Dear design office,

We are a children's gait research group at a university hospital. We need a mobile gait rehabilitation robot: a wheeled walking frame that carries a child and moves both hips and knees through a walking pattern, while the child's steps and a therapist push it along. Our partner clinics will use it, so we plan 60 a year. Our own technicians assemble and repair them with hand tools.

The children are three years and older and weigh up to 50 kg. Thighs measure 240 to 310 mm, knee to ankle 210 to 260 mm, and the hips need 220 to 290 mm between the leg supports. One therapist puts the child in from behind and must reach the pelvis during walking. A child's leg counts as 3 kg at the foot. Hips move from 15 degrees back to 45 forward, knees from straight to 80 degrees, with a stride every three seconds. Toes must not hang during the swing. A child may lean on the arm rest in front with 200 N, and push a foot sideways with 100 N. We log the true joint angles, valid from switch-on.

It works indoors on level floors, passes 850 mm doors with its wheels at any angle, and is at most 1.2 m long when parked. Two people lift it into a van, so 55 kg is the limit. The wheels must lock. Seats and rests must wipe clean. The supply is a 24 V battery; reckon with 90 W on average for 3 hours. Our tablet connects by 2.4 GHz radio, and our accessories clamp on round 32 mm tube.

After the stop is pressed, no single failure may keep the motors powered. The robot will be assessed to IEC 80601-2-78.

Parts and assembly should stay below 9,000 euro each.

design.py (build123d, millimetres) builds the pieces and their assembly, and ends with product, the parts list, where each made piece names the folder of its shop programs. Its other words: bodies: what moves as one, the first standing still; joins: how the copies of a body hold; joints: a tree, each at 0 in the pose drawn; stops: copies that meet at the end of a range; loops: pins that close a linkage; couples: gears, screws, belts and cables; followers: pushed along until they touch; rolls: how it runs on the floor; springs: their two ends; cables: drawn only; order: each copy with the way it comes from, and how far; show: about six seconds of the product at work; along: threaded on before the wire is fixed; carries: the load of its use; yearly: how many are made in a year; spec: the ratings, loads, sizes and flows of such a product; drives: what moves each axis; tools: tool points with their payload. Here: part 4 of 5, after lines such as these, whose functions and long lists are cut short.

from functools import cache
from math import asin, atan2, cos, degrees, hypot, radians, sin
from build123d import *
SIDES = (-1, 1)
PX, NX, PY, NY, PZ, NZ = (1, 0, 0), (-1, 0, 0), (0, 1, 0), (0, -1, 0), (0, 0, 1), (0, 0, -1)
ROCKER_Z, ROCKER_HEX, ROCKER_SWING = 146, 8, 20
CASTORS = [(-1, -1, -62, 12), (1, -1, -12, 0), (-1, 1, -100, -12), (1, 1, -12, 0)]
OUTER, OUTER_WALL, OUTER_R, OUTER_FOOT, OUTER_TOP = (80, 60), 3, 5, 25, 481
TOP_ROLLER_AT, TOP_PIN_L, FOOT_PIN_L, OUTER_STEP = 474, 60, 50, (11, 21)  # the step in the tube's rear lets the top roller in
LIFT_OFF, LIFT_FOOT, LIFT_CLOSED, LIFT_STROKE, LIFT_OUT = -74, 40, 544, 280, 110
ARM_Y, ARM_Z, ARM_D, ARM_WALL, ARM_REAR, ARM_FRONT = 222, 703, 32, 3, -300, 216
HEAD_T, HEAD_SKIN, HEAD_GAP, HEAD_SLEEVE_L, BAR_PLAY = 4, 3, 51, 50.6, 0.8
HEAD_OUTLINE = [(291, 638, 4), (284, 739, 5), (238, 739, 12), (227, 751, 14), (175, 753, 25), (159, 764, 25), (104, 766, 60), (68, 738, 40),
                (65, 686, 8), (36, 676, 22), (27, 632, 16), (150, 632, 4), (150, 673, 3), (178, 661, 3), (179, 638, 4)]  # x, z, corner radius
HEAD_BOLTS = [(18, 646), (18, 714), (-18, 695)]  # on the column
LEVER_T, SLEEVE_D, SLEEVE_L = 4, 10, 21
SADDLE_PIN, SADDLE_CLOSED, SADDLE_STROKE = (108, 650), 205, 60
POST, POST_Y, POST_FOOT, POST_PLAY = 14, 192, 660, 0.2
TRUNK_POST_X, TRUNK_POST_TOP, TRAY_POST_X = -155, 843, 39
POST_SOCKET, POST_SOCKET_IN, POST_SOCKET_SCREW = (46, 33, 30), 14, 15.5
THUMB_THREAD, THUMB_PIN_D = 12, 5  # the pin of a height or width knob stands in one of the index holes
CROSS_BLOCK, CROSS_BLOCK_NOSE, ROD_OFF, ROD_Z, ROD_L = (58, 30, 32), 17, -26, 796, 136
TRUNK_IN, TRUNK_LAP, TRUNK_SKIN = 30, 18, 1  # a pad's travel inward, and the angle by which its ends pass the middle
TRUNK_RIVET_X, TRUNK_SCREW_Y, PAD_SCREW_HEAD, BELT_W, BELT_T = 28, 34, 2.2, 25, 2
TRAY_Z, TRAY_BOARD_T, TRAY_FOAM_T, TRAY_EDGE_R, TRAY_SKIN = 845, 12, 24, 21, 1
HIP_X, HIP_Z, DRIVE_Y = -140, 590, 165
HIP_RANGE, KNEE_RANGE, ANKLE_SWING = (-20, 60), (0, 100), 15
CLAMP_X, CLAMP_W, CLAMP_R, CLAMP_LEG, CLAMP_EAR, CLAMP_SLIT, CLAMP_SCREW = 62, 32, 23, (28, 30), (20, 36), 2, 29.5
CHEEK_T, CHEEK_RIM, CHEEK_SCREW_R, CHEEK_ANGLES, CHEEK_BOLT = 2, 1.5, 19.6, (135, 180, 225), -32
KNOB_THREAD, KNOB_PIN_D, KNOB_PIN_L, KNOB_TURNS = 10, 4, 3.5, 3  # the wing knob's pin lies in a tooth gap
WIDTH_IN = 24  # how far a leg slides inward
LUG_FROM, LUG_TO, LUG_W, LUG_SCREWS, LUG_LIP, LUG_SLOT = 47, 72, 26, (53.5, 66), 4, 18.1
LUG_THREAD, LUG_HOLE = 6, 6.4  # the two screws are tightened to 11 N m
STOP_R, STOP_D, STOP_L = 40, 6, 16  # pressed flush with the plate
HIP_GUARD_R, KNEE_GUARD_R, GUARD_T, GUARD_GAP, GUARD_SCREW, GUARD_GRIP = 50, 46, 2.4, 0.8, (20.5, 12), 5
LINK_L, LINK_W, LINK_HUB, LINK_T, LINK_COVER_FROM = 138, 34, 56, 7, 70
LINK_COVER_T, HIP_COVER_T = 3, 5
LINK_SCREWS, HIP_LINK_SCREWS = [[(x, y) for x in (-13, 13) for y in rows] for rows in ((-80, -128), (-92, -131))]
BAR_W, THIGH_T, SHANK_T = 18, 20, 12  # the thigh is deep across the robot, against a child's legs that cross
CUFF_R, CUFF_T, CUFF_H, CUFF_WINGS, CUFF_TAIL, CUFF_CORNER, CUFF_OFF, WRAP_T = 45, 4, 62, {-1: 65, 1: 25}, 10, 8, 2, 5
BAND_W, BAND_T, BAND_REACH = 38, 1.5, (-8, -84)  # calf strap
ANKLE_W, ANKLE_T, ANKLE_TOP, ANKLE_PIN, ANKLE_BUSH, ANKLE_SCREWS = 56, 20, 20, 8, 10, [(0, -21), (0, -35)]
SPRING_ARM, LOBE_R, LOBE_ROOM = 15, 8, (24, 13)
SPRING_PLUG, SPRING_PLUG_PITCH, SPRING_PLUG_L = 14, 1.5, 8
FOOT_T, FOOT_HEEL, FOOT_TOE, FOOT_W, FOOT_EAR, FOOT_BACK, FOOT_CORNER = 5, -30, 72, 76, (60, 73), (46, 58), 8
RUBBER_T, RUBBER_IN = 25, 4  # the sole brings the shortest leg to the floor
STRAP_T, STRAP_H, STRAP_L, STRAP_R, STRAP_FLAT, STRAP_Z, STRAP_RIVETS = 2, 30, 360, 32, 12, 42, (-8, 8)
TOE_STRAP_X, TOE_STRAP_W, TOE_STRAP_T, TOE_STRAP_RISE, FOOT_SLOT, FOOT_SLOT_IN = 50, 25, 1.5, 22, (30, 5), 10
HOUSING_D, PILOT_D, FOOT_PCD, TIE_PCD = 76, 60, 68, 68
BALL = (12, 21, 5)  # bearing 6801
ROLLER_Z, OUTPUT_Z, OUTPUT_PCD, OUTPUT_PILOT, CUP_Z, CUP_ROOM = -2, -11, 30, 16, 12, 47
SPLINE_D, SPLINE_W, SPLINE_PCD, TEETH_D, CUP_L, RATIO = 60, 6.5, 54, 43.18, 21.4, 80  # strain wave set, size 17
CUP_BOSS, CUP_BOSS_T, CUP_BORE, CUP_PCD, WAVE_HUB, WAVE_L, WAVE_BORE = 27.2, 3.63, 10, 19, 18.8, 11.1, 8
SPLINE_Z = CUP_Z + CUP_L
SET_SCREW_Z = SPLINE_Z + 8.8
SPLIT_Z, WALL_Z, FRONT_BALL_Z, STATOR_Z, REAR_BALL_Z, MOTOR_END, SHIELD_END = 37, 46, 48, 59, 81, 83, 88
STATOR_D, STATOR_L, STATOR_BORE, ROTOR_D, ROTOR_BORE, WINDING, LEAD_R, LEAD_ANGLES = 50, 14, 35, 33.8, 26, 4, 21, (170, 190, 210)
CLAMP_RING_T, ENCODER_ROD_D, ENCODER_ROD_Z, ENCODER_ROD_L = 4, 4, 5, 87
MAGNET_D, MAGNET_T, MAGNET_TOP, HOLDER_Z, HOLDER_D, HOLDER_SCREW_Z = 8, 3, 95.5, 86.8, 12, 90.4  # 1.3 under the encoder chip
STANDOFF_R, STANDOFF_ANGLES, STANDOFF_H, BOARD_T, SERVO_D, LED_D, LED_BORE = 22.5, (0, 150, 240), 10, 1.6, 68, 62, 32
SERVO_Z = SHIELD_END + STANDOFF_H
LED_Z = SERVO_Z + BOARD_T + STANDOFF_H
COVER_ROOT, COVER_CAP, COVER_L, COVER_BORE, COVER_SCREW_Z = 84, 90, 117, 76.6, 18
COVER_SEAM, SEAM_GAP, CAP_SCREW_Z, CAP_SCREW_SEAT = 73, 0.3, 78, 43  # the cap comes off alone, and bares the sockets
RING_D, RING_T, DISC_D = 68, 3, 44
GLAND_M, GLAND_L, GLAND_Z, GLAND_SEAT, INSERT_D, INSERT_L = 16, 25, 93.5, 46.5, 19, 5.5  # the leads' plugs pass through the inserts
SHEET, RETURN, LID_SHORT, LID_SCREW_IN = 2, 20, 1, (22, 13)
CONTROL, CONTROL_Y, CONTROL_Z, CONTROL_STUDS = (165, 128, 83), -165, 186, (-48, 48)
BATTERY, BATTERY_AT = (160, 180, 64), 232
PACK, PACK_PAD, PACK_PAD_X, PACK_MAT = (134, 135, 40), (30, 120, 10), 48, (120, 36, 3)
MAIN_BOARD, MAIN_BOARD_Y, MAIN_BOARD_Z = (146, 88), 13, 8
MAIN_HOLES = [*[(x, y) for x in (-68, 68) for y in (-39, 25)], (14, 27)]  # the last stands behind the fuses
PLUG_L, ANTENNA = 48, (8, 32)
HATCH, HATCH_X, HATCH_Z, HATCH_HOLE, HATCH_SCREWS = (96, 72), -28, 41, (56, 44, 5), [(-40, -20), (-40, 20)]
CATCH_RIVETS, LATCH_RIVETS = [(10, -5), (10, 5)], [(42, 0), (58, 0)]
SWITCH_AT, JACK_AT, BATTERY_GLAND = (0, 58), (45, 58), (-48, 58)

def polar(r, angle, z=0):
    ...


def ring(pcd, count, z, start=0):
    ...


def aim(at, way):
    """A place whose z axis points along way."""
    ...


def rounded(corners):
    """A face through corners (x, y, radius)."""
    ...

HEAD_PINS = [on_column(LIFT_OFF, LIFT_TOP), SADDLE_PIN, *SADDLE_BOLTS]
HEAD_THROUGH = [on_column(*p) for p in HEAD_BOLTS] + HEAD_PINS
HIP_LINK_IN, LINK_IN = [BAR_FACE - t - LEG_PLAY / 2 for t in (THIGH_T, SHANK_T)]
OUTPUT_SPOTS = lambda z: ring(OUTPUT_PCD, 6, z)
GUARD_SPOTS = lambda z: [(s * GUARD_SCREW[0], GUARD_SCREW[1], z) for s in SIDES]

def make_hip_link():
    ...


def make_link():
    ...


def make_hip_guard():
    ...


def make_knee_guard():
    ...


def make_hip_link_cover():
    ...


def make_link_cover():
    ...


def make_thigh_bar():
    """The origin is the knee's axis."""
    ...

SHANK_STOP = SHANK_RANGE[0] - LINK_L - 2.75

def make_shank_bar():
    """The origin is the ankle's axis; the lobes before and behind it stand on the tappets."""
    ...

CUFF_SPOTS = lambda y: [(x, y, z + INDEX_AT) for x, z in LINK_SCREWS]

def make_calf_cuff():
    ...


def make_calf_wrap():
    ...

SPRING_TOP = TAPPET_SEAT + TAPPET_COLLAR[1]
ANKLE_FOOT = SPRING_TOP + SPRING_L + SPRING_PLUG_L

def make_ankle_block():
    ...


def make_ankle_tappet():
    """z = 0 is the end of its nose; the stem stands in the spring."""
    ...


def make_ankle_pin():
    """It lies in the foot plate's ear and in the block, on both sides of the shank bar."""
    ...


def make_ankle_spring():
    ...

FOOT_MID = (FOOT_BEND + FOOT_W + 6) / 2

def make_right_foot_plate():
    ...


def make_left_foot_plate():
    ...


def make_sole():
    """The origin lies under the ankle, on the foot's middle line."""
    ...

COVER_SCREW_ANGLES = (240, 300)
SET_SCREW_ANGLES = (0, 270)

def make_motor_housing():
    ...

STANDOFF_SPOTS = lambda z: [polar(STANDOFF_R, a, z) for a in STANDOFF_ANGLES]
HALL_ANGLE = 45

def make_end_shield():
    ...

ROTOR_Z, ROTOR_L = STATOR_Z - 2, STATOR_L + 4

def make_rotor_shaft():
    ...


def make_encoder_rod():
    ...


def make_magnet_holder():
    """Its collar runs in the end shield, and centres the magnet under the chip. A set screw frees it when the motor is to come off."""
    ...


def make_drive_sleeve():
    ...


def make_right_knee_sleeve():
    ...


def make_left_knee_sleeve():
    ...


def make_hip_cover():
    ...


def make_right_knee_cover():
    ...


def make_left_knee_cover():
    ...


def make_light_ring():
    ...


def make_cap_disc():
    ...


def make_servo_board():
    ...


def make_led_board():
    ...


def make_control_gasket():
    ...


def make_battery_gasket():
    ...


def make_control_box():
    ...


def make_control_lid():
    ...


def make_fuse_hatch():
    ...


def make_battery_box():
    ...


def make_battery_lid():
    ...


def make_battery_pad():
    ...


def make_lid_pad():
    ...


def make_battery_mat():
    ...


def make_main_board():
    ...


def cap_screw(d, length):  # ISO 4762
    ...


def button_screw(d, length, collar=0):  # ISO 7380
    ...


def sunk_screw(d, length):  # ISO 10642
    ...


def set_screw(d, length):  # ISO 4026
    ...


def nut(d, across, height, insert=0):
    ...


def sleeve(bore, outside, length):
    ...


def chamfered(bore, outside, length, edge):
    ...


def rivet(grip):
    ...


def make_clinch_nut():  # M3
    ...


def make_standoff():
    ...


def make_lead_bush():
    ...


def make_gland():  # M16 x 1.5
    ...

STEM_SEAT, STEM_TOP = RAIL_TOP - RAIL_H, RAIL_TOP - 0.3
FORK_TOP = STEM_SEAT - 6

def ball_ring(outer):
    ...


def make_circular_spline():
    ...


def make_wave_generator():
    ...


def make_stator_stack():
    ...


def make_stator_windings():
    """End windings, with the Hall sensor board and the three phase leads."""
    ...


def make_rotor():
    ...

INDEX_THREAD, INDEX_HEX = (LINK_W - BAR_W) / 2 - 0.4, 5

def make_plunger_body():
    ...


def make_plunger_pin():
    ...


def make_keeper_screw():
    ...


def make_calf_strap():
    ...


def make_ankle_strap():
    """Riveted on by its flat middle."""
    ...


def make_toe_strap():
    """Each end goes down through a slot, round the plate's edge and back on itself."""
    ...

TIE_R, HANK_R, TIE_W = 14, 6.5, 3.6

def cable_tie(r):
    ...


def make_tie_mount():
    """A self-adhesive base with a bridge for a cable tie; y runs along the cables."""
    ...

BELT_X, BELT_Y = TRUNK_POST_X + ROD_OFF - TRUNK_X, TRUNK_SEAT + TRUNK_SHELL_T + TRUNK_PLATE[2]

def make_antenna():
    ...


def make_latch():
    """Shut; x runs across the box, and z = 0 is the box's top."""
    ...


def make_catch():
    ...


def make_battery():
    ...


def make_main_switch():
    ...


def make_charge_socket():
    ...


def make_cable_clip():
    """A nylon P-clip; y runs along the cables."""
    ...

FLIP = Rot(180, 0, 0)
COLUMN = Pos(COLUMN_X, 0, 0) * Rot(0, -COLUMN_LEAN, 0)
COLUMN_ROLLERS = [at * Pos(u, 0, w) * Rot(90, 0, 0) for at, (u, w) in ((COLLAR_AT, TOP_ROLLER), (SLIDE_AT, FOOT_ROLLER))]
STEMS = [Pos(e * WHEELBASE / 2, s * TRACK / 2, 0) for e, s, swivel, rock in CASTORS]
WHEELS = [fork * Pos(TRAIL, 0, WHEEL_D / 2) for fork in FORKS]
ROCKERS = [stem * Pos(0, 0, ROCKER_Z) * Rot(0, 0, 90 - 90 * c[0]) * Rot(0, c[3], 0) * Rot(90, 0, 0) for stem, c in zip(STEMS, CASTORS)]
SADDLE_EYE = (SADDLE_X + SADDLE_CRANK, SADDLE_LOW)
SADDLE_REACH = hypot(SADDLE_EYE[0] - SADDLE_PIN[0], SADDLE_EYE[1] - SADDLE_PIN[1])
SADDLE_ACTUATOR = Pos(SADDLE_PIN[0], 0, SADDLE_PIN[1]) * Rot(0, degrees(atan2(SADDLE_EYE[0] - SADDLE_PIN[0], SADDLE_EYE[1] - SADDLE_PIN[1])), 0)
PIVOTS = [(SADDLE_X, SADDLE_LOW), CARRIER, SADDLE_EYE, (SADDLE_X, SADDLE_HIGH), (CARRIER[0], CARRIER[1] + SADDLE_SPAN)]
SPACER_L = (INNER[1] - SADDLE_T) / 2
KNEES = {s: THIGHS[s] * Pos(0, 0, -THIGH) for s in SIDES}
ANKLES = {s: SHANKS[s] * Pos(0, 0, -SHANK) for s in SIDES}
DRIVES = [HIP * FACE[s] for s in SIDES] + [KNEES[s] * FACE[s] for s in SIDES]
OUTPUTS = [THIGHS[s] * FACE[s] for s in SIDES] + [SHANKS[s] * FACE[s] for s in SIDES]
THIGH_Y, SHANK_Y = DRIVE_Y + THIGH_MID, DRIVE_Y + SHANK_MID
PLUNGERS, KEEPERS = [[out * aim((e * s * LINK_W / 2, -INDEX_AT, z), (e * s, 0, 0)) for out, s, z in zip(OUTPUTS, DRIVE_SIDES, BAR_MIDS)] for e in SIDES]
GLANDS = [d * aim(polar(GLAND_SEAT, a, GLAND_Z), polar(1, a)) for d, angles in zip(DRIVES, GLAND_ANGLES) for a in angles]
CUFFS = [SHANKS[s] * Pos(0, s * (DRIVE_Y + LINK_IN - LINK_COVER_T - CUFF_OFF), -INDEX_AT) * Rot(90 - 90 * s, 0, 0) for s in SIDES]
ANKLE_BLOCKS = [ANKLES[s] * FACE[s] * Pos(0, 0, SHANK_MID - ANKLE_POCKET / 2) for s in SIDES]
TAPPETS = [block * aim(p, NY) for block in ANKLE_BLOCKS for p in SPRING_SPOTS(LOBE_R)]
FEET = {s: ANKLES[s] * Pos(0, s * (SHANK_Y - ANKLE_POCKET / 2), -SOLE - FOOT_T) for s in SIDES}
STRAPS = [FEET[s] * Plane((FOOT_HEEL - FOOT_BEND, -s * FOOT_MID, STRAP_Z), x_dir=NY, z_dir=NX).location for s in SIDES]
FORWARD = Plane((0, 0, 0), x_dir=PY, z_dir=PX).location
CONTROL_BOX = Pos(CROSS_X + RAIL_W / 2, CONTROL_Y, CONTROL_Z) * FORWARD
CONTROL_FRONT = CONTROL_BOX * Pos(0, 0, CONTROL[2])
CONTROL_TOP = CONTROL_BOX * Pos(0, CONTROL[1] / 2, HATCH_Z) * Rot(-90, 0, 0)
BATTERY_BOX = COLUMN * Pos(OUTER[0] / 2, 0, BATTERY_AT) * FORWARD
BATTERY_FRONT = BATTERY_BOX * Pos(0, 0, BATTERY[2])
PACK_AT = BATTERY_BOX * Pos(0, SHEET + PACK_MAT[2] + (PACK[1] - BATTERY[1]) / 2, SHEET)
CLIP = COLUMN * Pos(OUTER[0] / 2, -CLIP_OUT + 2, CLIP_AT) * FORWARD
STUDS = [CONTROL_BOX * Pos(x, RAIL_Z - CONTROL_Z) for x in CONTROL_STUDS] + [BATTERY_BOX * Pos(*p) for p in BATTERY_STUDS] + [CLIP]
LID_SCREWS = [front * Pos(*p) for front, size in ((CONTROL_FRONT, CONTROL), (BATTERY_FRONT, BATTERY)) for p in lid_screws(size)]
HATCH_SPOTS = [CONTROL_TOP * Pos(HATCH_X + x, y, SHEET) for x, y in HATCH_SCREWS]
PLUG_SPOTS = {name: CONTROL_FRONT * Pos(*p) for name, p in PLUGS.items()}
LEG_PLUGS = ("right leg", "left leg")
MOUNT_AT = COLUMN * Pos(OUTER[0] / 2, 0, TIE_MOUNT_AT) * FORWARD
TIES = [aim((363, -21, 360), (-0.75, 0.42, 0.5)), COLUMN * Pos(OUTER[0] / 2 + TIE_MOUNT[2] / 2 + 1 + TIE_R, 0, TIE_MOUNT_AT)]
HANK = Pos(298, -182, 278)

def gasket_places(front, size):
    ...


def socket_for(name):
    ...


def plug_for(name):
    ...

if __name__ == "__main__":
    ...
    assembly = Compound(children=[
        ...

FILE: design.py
        *[place * Pos(0, 0, SPLINE_Z) * make_circular_spline() for place in DRIVES],  # Circular spline
        *[place * Pos(p) * cap_screw(3, 12) for place in DRIVES for p in ring(SPLINE_PCD, 6, SPLINE_Z + SPLINE_W)],  # Spline screw
        *[place * Pos(0, 0, SPLINE_Z) * make_wave_generator() for place in DRIVES],  # Wave generator
        *[place * aim(polar(WAVE_BORE / 2 + 5, a, SET_SCREW_Z), polar(1, a)) * set_screw(3, 5) for place in DRIVES for a in SET_SCREW_ANGLES],  # Hub set screw
        *[place * make_motor_housing() for place in DRIVES],  # Motor housing
        *[place * aim(polar(HOUSING_D / 2 - 0.3, a, SET_SCREW_Z), polar(1, a)) * set_screw(6, 6) for place in DRIVES for a in SET_SCREW_ANGLES],  # Grease plug
        *[place * Pos(0, 0, STATOR_Z) * make_stator_stack() for place in DRIVES],  # Motor stator
        *[place * Pos(0, 0, STATOR_Z) * make_stator_windings() for place in DRIVES],  # Motor windings
        *[place * Pos(0, 0, ROTOR_Z) * make_rotor() for place in DRIVES],  # Motor rotor
        *[place * make_rotor_shaft() for place in DRIVES],  # Rotor shaft
        *[place * Pos(0, 0, z) * ball_ring(True) for place in DRIVES for z in (FRONT_BALL_Z, REAR_BALL_Z)],  # Rotor bearing outer ring
        *[place * Pos(0, 0, z) * ball_ring(False) for place in DRIVES for z in (FRONT_BALL_Z, REAR_BALL_Z)],  # Rotor bearing inner ring
        *[place * Pos(0, 0, REAR_BALL_Z + BALL[2]) * sleeve(17, 20.4, 0.5) for place in DRIVES],  # Wave washer
        *[place * make_end_shield() for place in DRIVES],  # End shield
        *[place * Pos(polar(LEAD_R, HALL_ANGLE, SHIELD_END)) * make_lead_bush() for place in DRIVES],  # Lead bush
        *[place * Pos(p) * cap_screw(4, 60) for place in DRIVES for p in ring(TIE_PCD, 4, SHIELD_END, 45)],  # Tie screw
        *[place * Pos(0, 0, ENCODER_ROD_Z) * make_encoder_rod() for place in OUTPUTS],  # Encoder rod
        *[place * make_magnet_holder() for place in OUTPUTS],  # Magnet holder
        *[place * aim((ENCODER_ROD_D / 2 + 4, 0, HOLDER_SCREW_Z), PX) * set_screw(3, 4) for place in OUTPUTS],  # Holder screw
        *[place * Pos(0, 0, MAGNET_TOP - MAGNET_T) * chamfered(0, MAGNET_D, MAGNET_T, 0.2) for place in OUTPUTS],  # Encoder magnet
        *[place * Pos(p) * make_standoff() for place in DRIVES for z in (SHIELD_END, SERVO_Z + BOARD_T) for p in STANDOFF_SPOTS(z)],  # Standoff
        *[place * Pos(0, 0, SERVO_Z) * make_servo_board() for place in DRIVES],  # Servo board
        *[place * Pos(0, 0, LED_Z) * make_led_board() for place in DRIVES],  # LED board
        *[place * Pos(p) * button_screw(3, 6) for place in DRIVES for p in STANDOFF_SPOTS(LED_Z + BOARD_T)],  # LED board screw
        *[place * make_drive_sleeve() for place in DRIVES[:2]],  # Drive sleeve
        DRIVES[2] * make_right_knee_sleeve(),  # Right knee sleeve-1
        DRIVES[3] * make_left_knee_sleeve(),  # Left knee sleeve-1
        *[place * make_hip_cover() for place in DRIVES[:2]],  # Hip cover
        DRIVES[2] * make_right_knee_cover(),  # Right knee cover-1
        DRIVES[3] * make_left_knee_cover(),  # Left knee cover-1
        *[place * aim(polar(COVER_ROOT / 2, a, COVER_SCREW_Z), polar(1, a)) * button_screw(3, 8) for place in DRIVES for a in COVER_SCREW_ANGLES],  # Cover screw
        *[place * aim(polar(CAP_SCREW_SEAT, a, CAP_SCREW_Z), polar(1, a)) * button_screw(3, 10) for place in DRIVES for a in COVER_SCREW_ANGLES],  # Cap screw
        *[place * Pos(0, 0, COVER_L - RING_T) * make_light_ring() for place in DRIVES],  # Light ring
        *[place * Pos(0, 0, COVER_L - RING_T) * make_cap_disc() for place in DRIVES],  # Cap disc
        *[place * Pos(0, 0, -INSERT_L) * sleeve(GLAND_M, INSERT_D, INSERT_L) for place in GLANDS],  # Gland insert
        *[place * make_gland() for place in [*GLANDS, BATTERY_FRONT * Pos(*BATTERY_GLAND)]],  # Cable gland

        *[place * make_hip_link() for place in OUTPUTS[:2]],  # Hip link
        *[place * make_link() for place in OUTPUTS[2:]],  # Link
        *[place * Pos(p) * FLIP * sunk_screw(4, 12) for place in OUTPUTS for p in OUTPUT_SPOTS(OUTPUT_Z - LINK_T)],  # Link screw
        *[place * make_hip_guard() for place in OUTPUTS[:2]],  # Hip guard
        *[place * make_knee_guard() for place in OUTPUTS[2:]],  # Knee guard
        *[place * Pos(p) * FLIP * cap_screw(3, 10) for place in OUTPUTS for p in GUARD_SPOTS(OUTPUT_Z - LINK_T - GUARD_GRIP)],  # Guard screw
        *[place * Pos(0, 0, HIP_LINK_IN - HIP_COVER_T) * make_hip_link_cover() for place in OUTPUTS[:2]],  # Hip link cover
        *[place * Pos(0, 0, LINK_IN - LINK_COVER_T) * make_link_cover() for place in OUTPUTS[2:]],  # Link cover
        *[place * Pos(x, y, HIP_LINK_IN - HIP_COVER_T) * FLIP * button_screw(4, 12) for place in OUTPUTS[:2] for x, y in HIP_LINK_SCREWS],  # Link cover screw
        *[place * aim(p, PY) * sleeve(4.3, 9, CUFF_OFF) for place in CUFFS for p in CUFF_SPOTS(0)],  # Cuff spacer
        *[place * aim(p, NY) * sunk_screw(4, 16) for place in CUFFS for p in CUFF_SPOTS(-CUFF_T)],  # Cuff screw
        *[place * make_plunger_body() for place in PLUNGERS],  # Index plunger body
        *[place * make_plunger_pin() for place in PLUNGERS],  # Index plunger pin
        *[place * make_keeper_screw() for place in KEEPERS],  # Keeper screw
        *[KNEES[s] * Pos(0, s * THIGH_Y, 0) * make_thigh_bar() for s in SIDES],  # Thigh bar
        *[place * Pos(0, y, 0) * cap_screw(LUG_THREAD, 30) for place in DRIVES[2:] for y in LUG_SCREWS],  # Knee lug screw
        *[ANKLES[s] * Pos(0, s * SHANK_Y, 0) * make_shank_bar() for s in SIDES],  # Shank bar
        *[ANKLES[s] * aim((0, s * (SHANK_Y - SHANK_T / 2), SHANK_STOP), (0, -s, 0)) * cap_screw(3, 6) for s in SIDES],  # Length stop screw
        *[place * make_calf_cuff() for place in CUFFS],  # Calf cuff
        *[place * make_calf_wrap() for place in CUFFS],  # Calf wrap
        *[place * make_calf_strap() for place in CUFFS],  # Calf strap
        *[place * make_ankle_block() for place in ANKLE_BLOCKS],  # Ankle block
        *[place * Pos(0, 0, 0.2) * sleeve(ANKLE_PIN + 0.05, ANKLE_BUSH, SHANK_T) for place in ANKLE_BLOCKS],  # Ankle bush
        *[place * make_ankle_pin() for place in ANKLE_BLOCKS],  # Ankle pin
        *[place * Pos(0, 0, ANKLE_T) * button_screw(5, 8, 11.8) for place in ANKLE_BLOCKS],  # Ankle screw
        *[place * make_ankle_tappet() for place in TAPPETS],  # Ankle tappet
        *[place * Pos(0, 0, SPRING_TOP - LOBE_R) * make_ankle_spring() for place in TAPPETS],  # Ankle spring
        *[place * Pos(0, 0, ANKLE_FOOT - LOBE_R) * set_screw(SPRING_PLUG, SPRING_PLUG_L) for place in TAPPETS],  # Spring screw
        FEET[-1] * make_right_foot_plate(),  # Right foot plate-1
        FEET[1] * make_left_foot_plate(),  # Left foot plate-1
        *[place * Pos(x, y, -FOOT_T) * FLIP * button_screw(4, 12) for place in ANKLE_BLOCKS for x, y in ANKLE_SCREWS],  # Foot screw
        *[FEET[s] * Pos(0, -s * FOOT_MID, -RUBBER_T) * make_sole() for s in SIDES],  # Sole
        *[FEET[s] * Pos(TOE_STRAP_X, -s * FOOT_MID, 0) * FORWARD * make_toe_strap() for s in SIDES],  # Toe strap
        *[place * make_ankle_strap() for place in STRAPS],  # Ankle strap
        *[place * Pos(0, y, STRAP_T) * rivet(STRAP_T + FOOT_T) for place in STRAPS for y in STRAP_RIVETS],  # Strap rivet

        CONTROL_BOX * make_control_box(),  # Control box-1
        CONTROL_FRONT * Rot(0, 180, 0) * make_control_lid(),  # Control lid-1
        BATTERY_BOX * make_battery_box(),  # Battery box-1
        BATTERY_FRONT * Rot(0, 180, 0) * make_battery_lid(),  # Battery lid-1
        *[place * make_control_gasket() for place in gasket_places(CONTROL_FRONT, CONTROL)],  # Control gasket
        *[place * make_battery_gasket() for place in gasket_places(BATTERY_FRONT, BATTERY)],  # Battery gasket
        *[place * Pos(0, 0, SHEET) * sleeve(5.3, 10, 1) for place in STUDS],  # Stud washer
        *[place * Pos(0, 0, SHEET + 1) * nut(5, 8, 4.7) for place in STUDS],  # Stud nut
        *[place * Pos(0, 0, -2 * SHEET) * FLIP * make_clinch_nut() for place in LID_SCREWS + HATCH_SPOTS],  # Clinch nut
        *[place * button_screw(3, 8) for place in LID_SCREWS + HATCH_SPOTS],  # Lid screw
        *[CONTROL_BOX * Pos(x, MAIN_BOARD_Y + y, 0) * sleeve(3, 4.2, MAIN_BOARD_Z) for x, y in MAIN_HOLES],  # Clinch standoff
        CONTROL_BOX * Pos(0, MAIN_BOARD_Y, MAIN_BOARD_Z) * make_main_board(),  # Main board-1
        *[CONTROL_BOX * Pos(x, MAIN_BOARD_Y + y, MAIN_BOARD_Z + BOARD_T) * button_screw(3, 6) for x, y in MAIN_HOLES],  # Main board screw
        CONTROL_TOP * Pos(HATCH_X, 0, 0) * make_fuse_hatch(),  # Fuse hatch-1
        CONTROL_TOP * make_latch(),  # Toggle latch-1
        CONTROL_TOP * make_catch(),  # Latch catch-1
        *[CONTROL_TOP * Pos(x, y, z) * rivet(3) for x, y, z in [*[(x, y, 1) for x, y in LATCH_RIVETS], *[(x - 4, y, SHEET + 1) for x, y in CATCH_RIVETS]]],  # Latch rivet
        *[socket_for(name) for name in LEG_PLUGS],  # Panel socket
        socket_for("battery"),  # Battery socket-1
        socket_for("lift"),  # Lift socket-1
        socket_for("handset"),  # Handset socket-1
        socket_for("saddle"),  # Saddle socket-1
        *[place * Pos(0, 0, -SHEET) * FLIP * nut(16, 19, 3) for place in PLUG_SPOTS.values()],  # Socket nut
        *[plug_for(name) for name in LEG_PLUGS],  # Plug
        plug_for("battery"),  # Battery plug-1
        plug_for("lift"),  # Lift plug-1
        plug_for("handset"),  # Handset plug-1
        plug_for("saddle"),  # Saddle plug-1
        CONTROL_FRONT * Pos(*ANTENNA) * make_antenna(),  # Antenna-1
        CONTROL_FRONT * Pos(*ANTENNA, -SHEET) * FLIP * nut(6, 8, 2),  # Antenna nut-1
        *[PACK_AT * Pos(s * PACK_PAD_X, 0, 0) * make_battery_pad() for s in SIDES],  # Battery pad
        *[PACK_AT * Pos(s * PACK_PAD_X, 0, BATTERY[2] - 2 * SHEET) * FLIP * make_lid_pad() for s in SIDES],  # Lid pad
        PACK_AT * Pos(0, -PACK[1] / 2, PACK_PAD[2] + PACK[2] / 2) * Rot(90, 0, 0) * make_battery_mat(),  # Battery mat-1
        PACK_AT * Pos(0, 0, PACK_PAD[2]) * make_battery(),  # Battery-1
        BATTERY_FRONT * Pos(*SWITCH_AT) * make_main_switch(),  # Main switch-1
        BATTERY_FRONT * Pos(*JACK_AT) * make_charge_socket(),  # Charge socket-1
        BATTERY_FRONT * Pos(*JACK_AT, -SHEET) * FLIP * nut(8, 11, 2),  # Charge socket nut-1
        BATTERY_FRONT * Pos(*BATTERY_GLAND, -SHEET) * FLIP * nut(GLAND_M, 22, 5),  # Gland nut-1
        CLIP * make_cable_clip(),  # Cable clip-1
        MOUNT_AT * make_tie_mount(),  # Tie mount-1
        *[place * cable_tie(TIE_R) for place in TIES],  # Cable tie
        HANK * Rot(0, 0, -90) * cable_tie(HANK_R),  # Hank tie-1
    ])


# ---------------------------------------------------------------- product

GLOSS, SATIN, MATT, ANODISED, BRIGHT = "#0c0c0e paint", "#17171a paint", "#1b1b1e plastic", "#17171a anodised", "anodised aluminium"
STEEL, ALU, BENT_ALU, STAINLESS, POM = "mild steel S235", "aluminium 6061-T6", "aluminium 5052-H32", "stainless steel 304", "acetal (POM)"
MADE = [
    (STEEL, GLOSS, "Rail, Cross member, Outer column, Brace plate, Right brace, Left brace, Lug doubler, Actuator lug, Rocker hub, Rocker loop, Crossbar, Arm"),
    (STEEL, SATIN, "Inner column, Head plate, Saddle lever, Saddle link"),
    ("steel C45", "zinc steel", "Rocker shaft"),
    (STAINLESS, "stainless steel", "Trunk post, Tray post, Side rod, Encoder rod, Head shim, Ankle pin"),
    ("brass C360", "brass", "Magnet holder"),
    ("steel C45", "steel", "Output flange, Rotor shaft, Bearing clamp, Clamp ring"),
    ("steel C45", "blackened steel", "Toothed bar"),
    ("spring steel", "steel", "Ankle spring"),
    (ALU, ANODISED, "Saddle post, Saddle carrier, Seat plate, Post socket, Trunk plate, Hip clamp, Clamp cheek, Hip plate, Knee plate, Hip link cover, Link cover, Ankle block"),
    (ALU, BRIGHT, "Arm cap, Lead cap, Cross block, Tray block"),
    (ALU, "aluminium", "Castor washer, Gear housing, Motor housing, End shield"),
    ("aluminium 7075-T6", ANODISED, "Hip link, Link, Thigh bar, Shank bar"),
    (BENT_ALU, ANODISED, "Right foot plate, Left foot plate, Calf cuff, Trunk shell"),
    (BENT_ALU, SATIN, "Control box, Control lid, Fuse hatch, Battery box, Battery lid"),
    (POM, MATT, "Guide collar, Slide shoe, Column roller, Ankle tappet"),
    ("ASA", MATT, "Brace shoe, Arm socket, Drive sleeve, Right knee sleeve, Left knee sleeve, Hip cover, Right knee cover, Left knee cover, Hip guard, Knee guard"),
    ("PETG", MATT, "Head cover"),
    ("acrylic", "#d8efd6 plastic", "Light ring"),
    ("acrylic", MATT, "Cap disc"),
    ("foam", "#232326 rubber", "Trunk pad, Saddle pad, Lid pad, Tray foam, Control gasket, Battery gasket"),  # the saddle is firm, skinned polyurethane
    ("leather", "#303034 rubber", "Tray cover"),  # thermoformed artificial leather
    ("leather", "#232326 rubber", "Trunk cover, Trunk hem"),
    ("rubber", "#232326 rubber", "Calf wrap"),  # solid silicone, 20 Shore A
    ("rubber", "#a59a7c rubber", "Sole"),
    ("rubber", "black rubber", "Battery pad, Battery mat"),
    ("plywood", "plywood", "Tray board"),
    ("FR4", "green plastic", "Servo board, LED board, Main board"),
]
# Cap screws are of class 12.9, the other standard screws of 10.9. Dome nuts, grease plugs and machine screws without a lock nut are set with thread lock;
# those that pass through plastic have a nylon patch instead.
STANDARD = {
    "ISO7380 M3x6": "LED board screw, Main board screw", "ISO7380 M3x8": "Cover screw, Lid screw, Cheek screw", "ISO7380 M3x10": "Cap screw, Collar screw",
    "ISO7380 M4x8": "Loop screw", "ISO7380 M4x12": "Slide screw, Foot screw, Pad screw, Link cover screw",
    "ISO7380 M5x45": "Cheek bolt", "ISO7380 M5x60": "Post socket screw", "ISO7380 M6x12": "Rod screw",
    "ISO7380 M6x35": "Pivot bolt", "ISO7380 M6x70": "Head bolt", "ISO10642 M4x12": "Link screw", "ISO10642 M4x16": "Housing screw, Cuff screw",
    "ISO10642 M5x16": "Seat screw", "ISO10642 M6x12": "Castor screw", "ISO10642 M8x20": "Toothed bar screw",
    "ISO4762 M3x6": "Width stop screw, Length stop screw, Rod stop screw", "ISO4762 M3x10": "Guard screw", "ISO4762 M3x12": "Spline screw", "ISO4762 M4x60": "Tie screw",
    "ISO4762 M5x20": "Flexspline screw", "ISO4762 M5x50": "Tray screw", "ISO4762 M6x8": "Post clamp screw", "ISO4762 M6x20": "Clamp screw", "ISO4762 M6x30": "Knee lug screw",
    "ISO4026 M3x4": "Holder screw, Palm stop screw", "ISO4026 M3x5": "Hub set screw",
    "ISO4026 M6x6": "Grease plug", "ISO7040 M5": "Cheek nut", "ISO7040 M6": "Head nut", "DIN1587 M6": "Pivot nut", "ISO4032 M5": "Stud nut", "ISO7089 M5": "Stud washer",
    "TAPPING 3.9x13": "Head cover screw, Shoe screw, Socket screw", "RIVET 3x3": "Latch rivet", "RIVET 3x7": "Strap rivet", "RIVET 3x10": "Belt rivet",
    "CLINCH M3": "Clinch nut", "STANDOFF M3x8": "Clinch standoff", "GLAND M16": "Cable gland",
    "BEARING 6801": "Rotor bearing outer ring, Rotor bearing inner ring", "JACK 5.5x2.1": "Charge socket",
}


def thread(male, d, pitch, start, end):
    on_axis = lambda p: list(p) if isinstance(p, tuple) else [0, 0, p]
    return {"male": male, "d": d, "pitch": pitch, "from": on_axis(start), "to": on_axis(end)}


def unit(name, material, finish, grams, *threads):
    return {"bought": name, "material": material, "finish": finish, "grams": grams, **({"threads": list(threads)} if threads else {})}


CASTOR = "central-locking castor 100 x 28 with cam and detent, stem 24, 80 kg"
# The lift only pushes: when the soles land or anything is trapped, its rear eye unloads and a switch there stops the way down
LIFT = f"electric linear actuator 24 V, 2500 N, 5 mm/s, 3 A, stroke {LIFT_STROKE}, self-locking, push only, Hall encoder, end switches and anti-trap switch"
TILT = f"electric linear actuator 24 V, 1500 N, 8 mm/s, stroke {SADDLE_STROKE}, self-locking, Hall encoder and end switches"
REDUCER = "strain wave reducer, cup component set 17, 80 to 1, 22 N m, cup with bore 10 and six holes for M5"
MOTOR = "frameless torque motor 50 x 14, bore 26, 0.42 N m, 24 V winding, 2400 rpm, Hall sensors"
ROLLERS = "crossed roller bearing 30 x 55 x 10, one-piece rings, 7.6 kN"
PLUNGER = "index plunger M8x1, pin 4, travel 5, spring 8 N"
PENDANT = "wired handset 24 V with six keys and a latching stop button, pull release, 2 NC, clip for 32 tube, and a second lead that takes in another stop in series"
PALM_STOP = "palm stop 40, latching, pull release, 2 NC forced open, plug-in terminals, round housing with a hollow spigot for a 26 bore, grooved for a set screw"
# IEC 61076-2 codings: no plug enters another circuit's socket
CODINGS = {"Panel": "T-coded, 4 pins, 63 V, 12 A", "Battery": "L-coded, 4 pins in two pairs, 63 V, 32 A", "Lift": "Y-coded, 4 power and 4 signal pins, 30 V, 6 A",
           "Handset": "X-coded, 8 pins, 50 V, 0.5 A", "Saddle": "A-coded, 8 pins, two for each motor lead, 30 V, 4 A"}
SOCKETS = {f"{name} socket": unit(f"circular connector M12, panel, {code}", "brass, nickel plated", "nickel", 20, thread(True, 16, 1.5, -12, 0), thread(False, 12, 1, -4.5, 4))
           for name, code in CODINGS.items()}
CABLE_PLUGS = {"Plug" if name == "Panel" else f"{name} plug": unit(f"circular cable plug M12, {code}", "pa66", "#1d5c34 plastic" if name == "Saddle" else MATT, 22, thread(True, 12, 1, -8, 0))
               for name, code in CODINGS.items()}
FLANGED_SCREW = unit("flanged button head screw ISO 7380-2 M5 x 8", "stainless steel", "stainless steel", 2.5, thread(True, 5, 0.8, -8, 0))
THUMB_KNOB = unit("knurled knob 18, M8 x 12, with dog point 5 x 3.5", "pa6 and steel", "dark grey plastic", 9, thread(True, 8, 1.25, -THUMB_THREAD, 0))
UNITS = {
    "Castor stem": unit(CASTOR, "steel", "blackened steel", 190, thread(False, 6, 1, STEM_TOP, ROCKER_Z + 6)),
    "Castor cam": unit(CASTOR, "steel", "steel", 10),
    "Castor fork": unit(CASTOR, "pa6-gf30", MATT, 230),
    "Castor wheel": unit(CASTOR, "pa6 with a polyurethane tread", "#26262a rubber", 190),
    "Rail plug": unit("ribbed tube plug 50 x 25", "hdpe", MATT, 6),
    "Rocker screw": FLANGED_SCREW,
    "Ankle screw": FLANGED_SCREW,
    "Spring screw": unit("hexagon socket screw plug M14 x 1.5 x 8", "steel", "blackened steel", 7, thread(True, SPRING_PLUG, SPRING_PLUG_PITCH, -SPRING_PLUG_L, 0)),
    "Weld stud": unit("weld stud M5 x 10", "mild steel", "copper", 1.7, thread(True, 5, 0.8, 1, 10)),
    "Lift actuator housing": unit(LIFT, "aluminium and zinc", "aluminium", 1050),
    "Lift actuator rod": unit(LIFT, "stainless steel", "chrome", 380),
    "Saddle actuator housing": unit(TILT, "aluminium and zinc", "aluminium", 620),
    "Saddle actuator rod": unit(TILT, "stainless steel", "chrome", 140),
    "Needle bearing": unit("drawn cup needle bearing HK1015, 10 x 14 x 15, greased", "bearing steel", "steel", 6),
    "Top roller pin": unit(f"hardened dowel pin 10 m6 x {TOP_PIN_L}, steel, ISO 8734", "hardened steel, 60 HRC", "ground steel", 37),
    "Foot roller pin": unit(f"hardened dowel pin 10 m6 x {FOOT_PIN_L}, steel, ISO 8734", "hardened steel, 60 HRC", "ground steel", 31),
    "Spacer": unit(f"aluminium spacer 10 x 16 x {SPACER_L:g}", "aluminium", "black paint", 5),
    "Head sleeve": unit(f"ground spacer sleeve 6.2 x 10 x {HEAD_SLEEVE_L}", "hardened steel", "steel", 18.5),
    "Pivot sleeve": unit(f"ground spacer sleeve 6.2 x 10 x {SLEEVE_L}", "hardened steel", "steel", 8),
    "Height knob": {**THUMB_KNOB, "finish": "white plastic"},
    "Width knob": THUMB_KNOB,
    "Tray knob": unit("paddle knob 28, M6 x 10", "pa6 and steel", "dark grey plastic", 7, thread(True, 6, 1, -10, 0)),
    "Wing knob": unit("wing knob 39, M8 x 10, with dog point 4 x 3.5", "pa6 and steel", MATT, 14, thread(True, 8, 1.25, -KNOB_THREAD, 0)),
    "Accessory clamp": unit("accessory clamp for 32 tube, with knob", "zinc, chromed", "chrome", 55),
    "Tee nut": unit("tee nut M5 x 8, four prongs, steel", "mild steel", "zinc steel", 2.5, thread(False, 5, 0.8, -7, 1)),
    "Right trunk belt": unit("polyester webbing 25 with an adjusting side release buckle, right", "fabric", MATT, 35),
    "Left trunk belt": unit("polyester webbing 25 with an adjusting side release buckle, left", "fabric", MATT, 35),
    "Calf strap": unit(f"hook and loop strap {BAND_W} x 480, neoprene backed", "fabric", MATT, 14),
    "Ankle strap": unit(f"hook and loop strap {STRAP_H} x {STRAP_L}, double sided", "fabric", MATT, 9),
    "Toe strap": unit(f"hook and loop strap {TOE_STRAP_W} x 360, double sided", "fabric", MATT, 7),
    "Cuff spacer": unit(f"spacer washer 4.3 x 9 x {CUFF_OFF}", "stainless steel", "stainless steel", 0.8),
    "Stop pin": unit(f"hardened dowel pin {STOP_D} m6 x {STOP_L}, steel, ISO 8734", "hardened steel, 60 HRC", "ground steel", 3.5),
    "Handset": unit(PENDANT, "abs", "white plastic", 110),
    "Handset up key": unit(PENDANT, "silicone", "#4a5578 plastic", 0.2),
    "Handset down key": unit(PENDANT, "silicone", "#a9dcf0 plastic", 0.2),
    "Handset stop button": unit(PENDANT, "pa66", "red plastic", 6),
    "Palm stop": unit(PALM_STOP, "pa66", "#e8c21a plastic", 75),
    "Palm stop button": unit(PALM_STOP, "pa66", "red plastic", 15),
    "Lip seal": unit("shaft seal 40 x 52 x 5, NBR", "rubber NBR", "black rubber", 6),
    "Output bearing outer ring": unit(ROLLERS, "bearing steel", "ground steel", 70.7),
    "Output bearing inner ring": unit(ROLLERS, "bearing steel", "ground steel", 49.3),
    "Bearing shim": unit("shim ring 48 x 60 x 0.2, steel, DIN 988", "steel", "steel", 1.6),
    "Inner shim": unit("shim ring 30 x 42 x 0.2, steel, DIN 988", "steel", "steel", 1.1),
    "Circular spline": unit(REDUCER, "cast iron", "grey steel", 75),
    "Flexspline": unit(REDUCER, "alloy steel", "bright steel", 30),
    "Wave generator": unit(REDUCER, "bearing steel", "bright steel", 45,
                           *[thread(False, 3, 0.5, polar(WAVE_BORE / 2, a, SET_SCREW_Z - SPLINE_Z), polar(WAVE_HUB / 2, a, SET_SCREW_Z - SPLINE_Z)) for a in SET_SCREW_ANGLES]),
    "Motor stator": unit(MOTOR, "laminated silicon steel", "steel", 69.3),
    "Motor windings": unit(MOTOR, "copper, potted", "copper", 45),
    "Motor rotor": unit(MOTOR, "steel ring with neodymium magnets", "nickel", 48.8),
    "Wave washer": unit("wave washer 17 x 20.4, free height 1.5", "spring steel", "steel", 0.3),
    "Gland insert": unit(f"knurled heat-set insert M16 x 1.5, {INSERT_D} x {INSERT_L}", "brass", "brass", 4, thread(False, GLAND_M, 1.5, 0, INSERT_L)),
    "Lead bush": unit("flanged nylon cable bush 3 x 4.5 x 7", "pa6", "white plastic", 0.1),
    "Encoder magnet": unit("absolute encoder disc magnet 8 x 3, N35H, magnetised across", "neodymium", "nickel", 1.1),
    "Standoff": unit("hexagon standoff M3 x 10, male and female", "brass", "brass", 1.5, thread(True, 3, 0.5, -6, 0), thread(False, 3, 0.5, STANDOFF_H - 7, STANDOFF_H)),
    "Index plunger body": unit(PLUNGER, "stainless steel", "stainless steel", 5, thread(True, 8, 1, -INDEX_THREAD, 0)),
    "Keeper screw": unit("socket set screw M8 x 1 with a brass dog point 4 and a locking patch", "stainless steel", "blackened steel", 3, thread(True, 8, 1, -INDEX_THREAD, 0)),
    "Index plunger pin": unit(PLUNGER, "steel pin with a pa6 knob", MATT, 6),
    "Ankle bush": unit("plain polymer bush 8 x 10 x 12", "acetal", "grey plastic", 0.5),
    "Toggle latch": unit("toggle latch 60 x 24, wire bail, 300 N", "zinc steel", "zinc steel", 14),
    "Latch catch": unit("catch plate for toggle latch 60", "zinc steel", "zinc steel", 3),
    **SOCKETS,
    "Socket nut": unit("panel nut M16 x 1.5", "brass, nickel plated", "nickel", 2.8, thread(False, 16, 1.5, 0, 3)),
    **CABLE_PLUGS,
    "Antenna": unit("2.4 GHz whip antenna with bulkhead elbow", "tpe and brass", MATT, 12, thread(True, 6, 0.75, -9, 0)),
    "Antenna nut": unit("panel nut M6 x 0.75", "brass", "brass", 0.4, thread(False, 6, 0.75, 0, 2)),
    "Battery": unit("lithium-ion battery 25.2 V 12 Ah, 7S4P, with 40 A protection board, its enable input, 40 A fuse and thermistor", "cells in shrink sleeve", "blue plastic", 1500),
    "Main switch": unit("snap-in rocker switch 30 V DC 10 A", "pa66", MATT, 5),
    "Charge socket nut": unit("panel nut M8 x 1", "brass", "nickel", 0.8, thread(False, 8, 1, 0, 2)),
    "Gland nut": unit("gland lock nut M16 x 1.5", "pa6", MATT, 1.5, thread(False, GLAND_M, 1.5, 0, 5)),
    "Cable tie": unit("nylon strap 3.6 x 140 with a ratchet head, shut round three leads", "pa66", MATT, 0.5),
    "Hank tie": unit("nylon strap 3.6 x 100 with a ratchet head, shut round a hank of lead", "pa66", MATT, 0.3),
    "Tie mount": unit("self-adhesive mount for straps, 50 x 20", "aluminium", "aluminium", 11),
    "Cable clip": unit("nylon P-clip 18", "pa6", MATT, 2),
}
PIECES = {
    **{name: {"folder": name.lower().replace(" ", "_"), "material": material, "finish": finish} for material, finish, names in MADE for name in names.split(", ")},
    **{name: {"bought": size} for size, names in STANDARD.items() for name in names.split(", ")},
    **UNITS,
}
PIECES["Cable gland"].update(material="pa6", finish=MATT)
for name in ("Head bolt", "Pivot bolt", "Head cover screw", "Castor screw", "Loop screw", "Knee lug screw", "Lid screw", "Cheek screw", "Cheek bolt"):
    PIECES[name]["finish"] = "zinc steel"
PIECES["Holder screw"].update(material="stainless steel", finish="stainless steel")  # not magnetic


def share(pieces, k=0, n=1):
    """The k-th set of n copies of each piece."""
    return [f"{piece}-{k * n + i + 1}" for piece in pieces.split(", ") for i in range(n)]


def one(piece, k=0):
    return f"{piece}-{k + 1}"


def spot(place, *p):
    return [round(v, 3) for v in (place * Pos(*p)).position]


def way(place, direction):
    return [round(v, 5) for v in (place * Pos(direction)).position - place.position]


def joint(name, kind, on, moves, at, axis, span=None, **more):
    return {"name": name, "type": kind, "on": on, "moves": moves, "at": list(at), "axis": list(axis), **({"range": list(span)} if span else {}), **more}


def stop(name, at, *between):
    return {"joint": name, "at": at, "between": list(between)}


HAND = {-1: "right", 1: "left"}

RISE, AHEAD, ASTERN = way(COLUMN, PZ), way(COLUMN, PX), way(COLUMN, NX)
LIFT_RANGE = (-LIFT_OUT, LIFT_STROKE - LIFT_OUT)
SADDLE_RANGE = (round(SADDLE_CLOSED - SADDLE_REACH, 1), round(SADDLE_CLOSED + SADDLE_STROKE - SADDLE_REACH, 1))
TRAY_RANGE = (round(rounded(HEAD_OUTLINE).bounding_box().max.Y - TRAY_Z, 1), ARM_Z - POST_SOCKET[2] / 2 - POST_FOOT)
mid = lambda p: (p[0], 0, p[1])

BODIES = {
    "frame": ["Outer column-1"],
    "carriage": [*share("Inner column, Slide shoe, Foot roller pin, Lift actuator rod, Head cover, Crossbar, Saddle post, Handset, Handset stop button, Accessory clamp, Lead cap, Palm stop, Palm stop button, Palm stop screw"),
                 *share("Slide screw, Head plate, Head shim, Arm, Arm cap, Trunk post", n=2), *share("Handset up key, Handset down key", n=3),
                 *share("Head cover screw, Arm socket, Socket screw, Post socket, Post clamp screw", n=4),
                 *share("Head sleeve, Head bolt, Head nut", n=len(HEAD_THROUGH)), *share("Spacer, Post socket screw", n=8)],
    "top roller": ["Column roller-1", *share("Needle bearing", 0, 2)],
    "foot roller": ["Column roller-2", *share("Needle bearing", 1, 2)],
    "tray": [*share("Tray board, Tray foam, Tray cover"), *share("Tray post, Tray block, Tray knob", n=2), *share("Tray screw, Tee nut", n=4)],
    "saddle actuator": ["Saddle actuator housing-1"],
    "saddle rod": ["Saddle actuator rod-1"],
    "saddle lever": [*share("Saddle lever", n=2), *share("Pivot sleeve, Pivot bolt, Pivot nut", n=3)],
    "saddle link": [*share("Saddle link", n=2), *share("Pivot sleeve, Pivot bolt, Pivot nut", 3), *share("Pivot sleeve, Pivot bolt, Pivot nut", 4)],
    "saddle": [*share("Saddle carrier, Seat plate, Saddle pad"), *share("Seat screw", n=2)],
}
JOINTS = [
    joint("lift", "slide", "frame", "carriage", spot(COLUMN, 0, 0, OUTER_TOP), RISE, LIFT_RANGE),  # the soles land at the bottom with the shortest legs, and sooner with longer ones
    joint("top roller", "hinge", "frame", "top roller", spot(COLUMN_ROLLERS[0], 0, 0, 0), PY),
    joint("foot roller", "hinge", "carriage", "foot roller", spot(COLUMN_ROLLERS[1], 0, 0, 0), PY),
    joint("saddle actuator swing", "hinge", "carriage", "saddle actuator", mid(SADDLE_PIN), PY),
    joint("saddle height", "slide", "saddle actuator", "saddle rod", mid(SADDLE_EYE), way(SADDLE_ACTUATOR, PZ), SADDLE_RANGE),
    joint("saddle lever", "hinge", "carriage", "saddle lever", mid(PIVOTS[0]), PY),
    joint("saddle link", "hinge", "carriage", "saddle link", mid(PIVOTS[3]), PY),
    joint("saddle level", "hinge", "saddle lever", "saddle", mid(PIVOTS[1]), PY),
    joint("tray height", "slide", "carriage", "tray", (TRAY_POST_X, -POST_Y, ARM_Z), PZ, TRAY_RANGE, holds_by=["Post clamp screw-3", "Tray post-1"], comes_out=True),
]
LOOPS = [{"between": ["saddle rod", "saddle lever"], "at": list(mid(SADDLE_EYE)), "axis": list(PY)},
         {"between": ["saddle link", "saddle"], "at": list(mid(PIVOTS[4])), "axis": list(PY)}]
# The actuators have no brake as such: worm and screw lock themselves
MOTORS = [{"joint": "lift", "by": ["Lift actuator housing-1", "Lift actuator rod-1"], "rated": 2500, "peak": 2500, "speed": 5, "brake": True},
          {"joint": "saddle height", "by": ["Saddle actuator housing-1", "Saddle actuator rod-1"], "rated": 1500, "peak": 1500, "speed": 8, "brake": True}]
STOPS, SPRINGS, FOLLOWERS = [stop("tray height", TRAY_RANGE[0], "Tray board-1", "Head plate-1")], [], []
COUPLES = [{"follows": "top roller", "drive": "lift", "between": ["Column roller-1", "Inner column-1"], "friction": True},
           {"follows": "foot roller", "drive": "lift", "between": ["Column roller-2", "Outer column-1"], "friction": True}]
JOINS = [
    *[[a, "Outer column-1", "weld"] for a in [*share("Cross member, Brace plate", n=2), "Lug doubler-1", *share("Weld stud", n=7)[2:]]],
    *[[a, "Lug doubler-1", "weld"] for a in share("Actuator lug", n=2)],
    *[[one("Needle bearing", k), one("Column roller", k // 2), "press"] for k in range(4)],
    ["Top roller pin-1", "Guide collar-1", "press"], ["Foot roller pin-1", "Slide shoe-1", "press"], ["Tie mount-1", "Outer column-1", "glue"],
    *[[one("Spacer", k), one("Head sleeve", len(HEAD_BOLTS) + k // 2), "glue"] for k in range(2 * len(HEAD_PINS))],
    *[[a, "Cross member-1", "weld"] for a in share("Weld stud", n=2)],
    *[[a, "Crossbar-1", "weld"] for a in share("Head plate, Arm", n=2)],
    *[[a, "Arm-2", "glue"] for a in share("Arm cap", n=2)], ["Lead cap-1", "Arm-1", "glue"],
    *[[a, "Tray board-1", "press"] for a in share("Tee nut", n=4)],
    ["Tray foam-1", "Tray board-1", "glue"], ["Tray cover-1", "Tray board-1", "glue"], ["Saddle pad-1", "Seat plate-1", "glue"],
    ["Handset-1", "Arm-1", "clamp"], ["Accessory clamp-1", "Arm-2", "clamp"], ["Main switch-1", "Battery lid-1", "snap"], ["Battery mat-1", "Battery box-1", "glue"],
    *[[one("Clinch nut", k), "Battery box-1" if 4 <= k < 8 else "Control box-1", "press"] for k in range(10)],
    *[[a, "Control box-1", "press"] for a in share("Clinch standoff", n=len(MAIN_HOLES))],
    *[[pad, "Battery box-1", "glue"] for pad in share("Battery pad", n=2)], *[[pad, "Battery lid-1", "glue"] for pad in share("Lid pad", n=2)],
    *[[a, f"{box} lid-1", "glue"] for box in ("Control", "Battery") for a in share(f"{box} gasket", n=2)],
    ["Battery-1", "Battery mat-1", "rests"],  # and is wedged between the pads of box and lid
]

CASTOR_NAMES = [f"{'front' if end > 0 else 'rear'} {HAND[side]}" for end, side, *_ in CASTORS]
for k, (name, (end, side, swivel, rock)) in enumerate(zip(CASTOR_NAMES, CASTORS)):
    BODIES[f"{name} fork"], BODIES[f"{name} wheel"] = share("Castor fork", k), share("Castor wheel", k)
    BODIES[f"{name} rocker"] = [*share("Castor cam, Rocker shaft", k), *share("Rocker hub, Rocker loop, Rocker screw", k, 2), *share("Loop screw", k, 8)]
    JOINTS += [joint(f"{name} swivel", "hinge", "frame", f"{name} fork", spot(STEMS[k], 0, 0, FORK_TOP), PZ),
               joint(f"{name} wheel", "hinge", f"{name} fork", f"{name} wheel", spot(WHEELS[k], 0, 0, 0), way(WHEELS[k], PY)),
               joint(f"{name} brake", "hinge", "frame", f"{name} rocker", spot(ROCKERS[k], 0, 0, 0), (0, end, 0), (-ROCKER_SWING - rock, ROCKER_SWING - rock),
                     holds_by=share("Castor stem, Castor cam", k))]
    JOINS += [[one("Rail plug", k), one("Rail", k // 2), "press"]]


def housing_of(k):
    """What stands still in drive k."""
    return [*share("Gear housing, Output bearing outer ring, Circular spline, Motor housing, Motor stator, Motor windings, Wave washer, End shield, Lead bush, Servo board, LED board, "
                   "Light ring, Cap disc, Lip seal, Bearing shim", k), *share("Rotor bearing outer ring, Grease plug, Cover screw, Cap screw, Stop pin", k, 2), *share("LED board screw", k, 3),
            *share("Tie screw", k, 4), *share("Spline screw, Standoff, Housing screw", k, 6), SLEEVES[k], COVERS[k], PLATES[k],
            *[one(piece, n) for piece in ("Gland insert", "Cable gland") for n in DRIVE_GLANDS[k]]]


def output_of(k):
    return [*share("Output bearing inner ring, Output flange, Inner shim, Bearing clamp, Flexspline, Clamp ring, Encoder rod, Magnet holder, Holder screw, Encoder magnet, Index plunger body, Keeper screw", k),
            *share("Flexspline screw, Link screw", k, 6), *share("Guard screw", k, 2), GUARDS[k], LINKS[k], LINK_COVERS[k]]


COVERS = ["Hip cover-1", "Hip cover-2", "Right knee cover-1", "Left knee cover-1"]
SLEEVES = ["Drive sleeve-1", "Drive sleeve-2", "Right knee sleeve-1", "Left knee sleeve-1"]
PLATES, GUARDS, LINKS, LINK_COVERS = [share(pair, n=2) for pair in ("Hip plate, Knee plate", "Hip guard, Knee guard", "Hip link, Link", "Hip link cover, Link cover")]
DRIVE_GLANDS = [(0, 1), (2, 3), (4,), (5,)]
AXES = [f"{HAND[s]} {name}" for name in ("hip", "knee") for s in SIDES]
LIMBS = [f"{HAND[s]} {name}" for name in ("thigh", "shank") for s in SIDES]
PLACE_PLAY = CLAMP_X - POST_SOCKET[0] / 2 - CLAMP_W / 2 - CHEEK_T
PLACE_RANGE = (TRUNK_POST_X - HIP_X - PLACE_PLAY, TRUNK_POST_X - HIP_X + PLACE_PLAY)
WIDTH_RANGE = (-WIDTH_IN, ARM_Y - CLAMP_LEG[1] / 2 - DRIVE_Y)
TRUNK_RISE = (ARM_Z + CLAMP_EAR[1] - ROD_Z + POST / 2, TRUNK_POST_TOP - ROD_Z - CROSS_BLOCK[2] / 2)
TAPPET_TRAVEL = round(SPRING_ARM * sin(radians(ANKLE_SWING)), 2)
TRUNK_SPREAD = (-TRUNK_IN, POST_Y - CROSS_BLOCK[1] / 2 - BELT_Y - PAD_SCREW_HEAD)
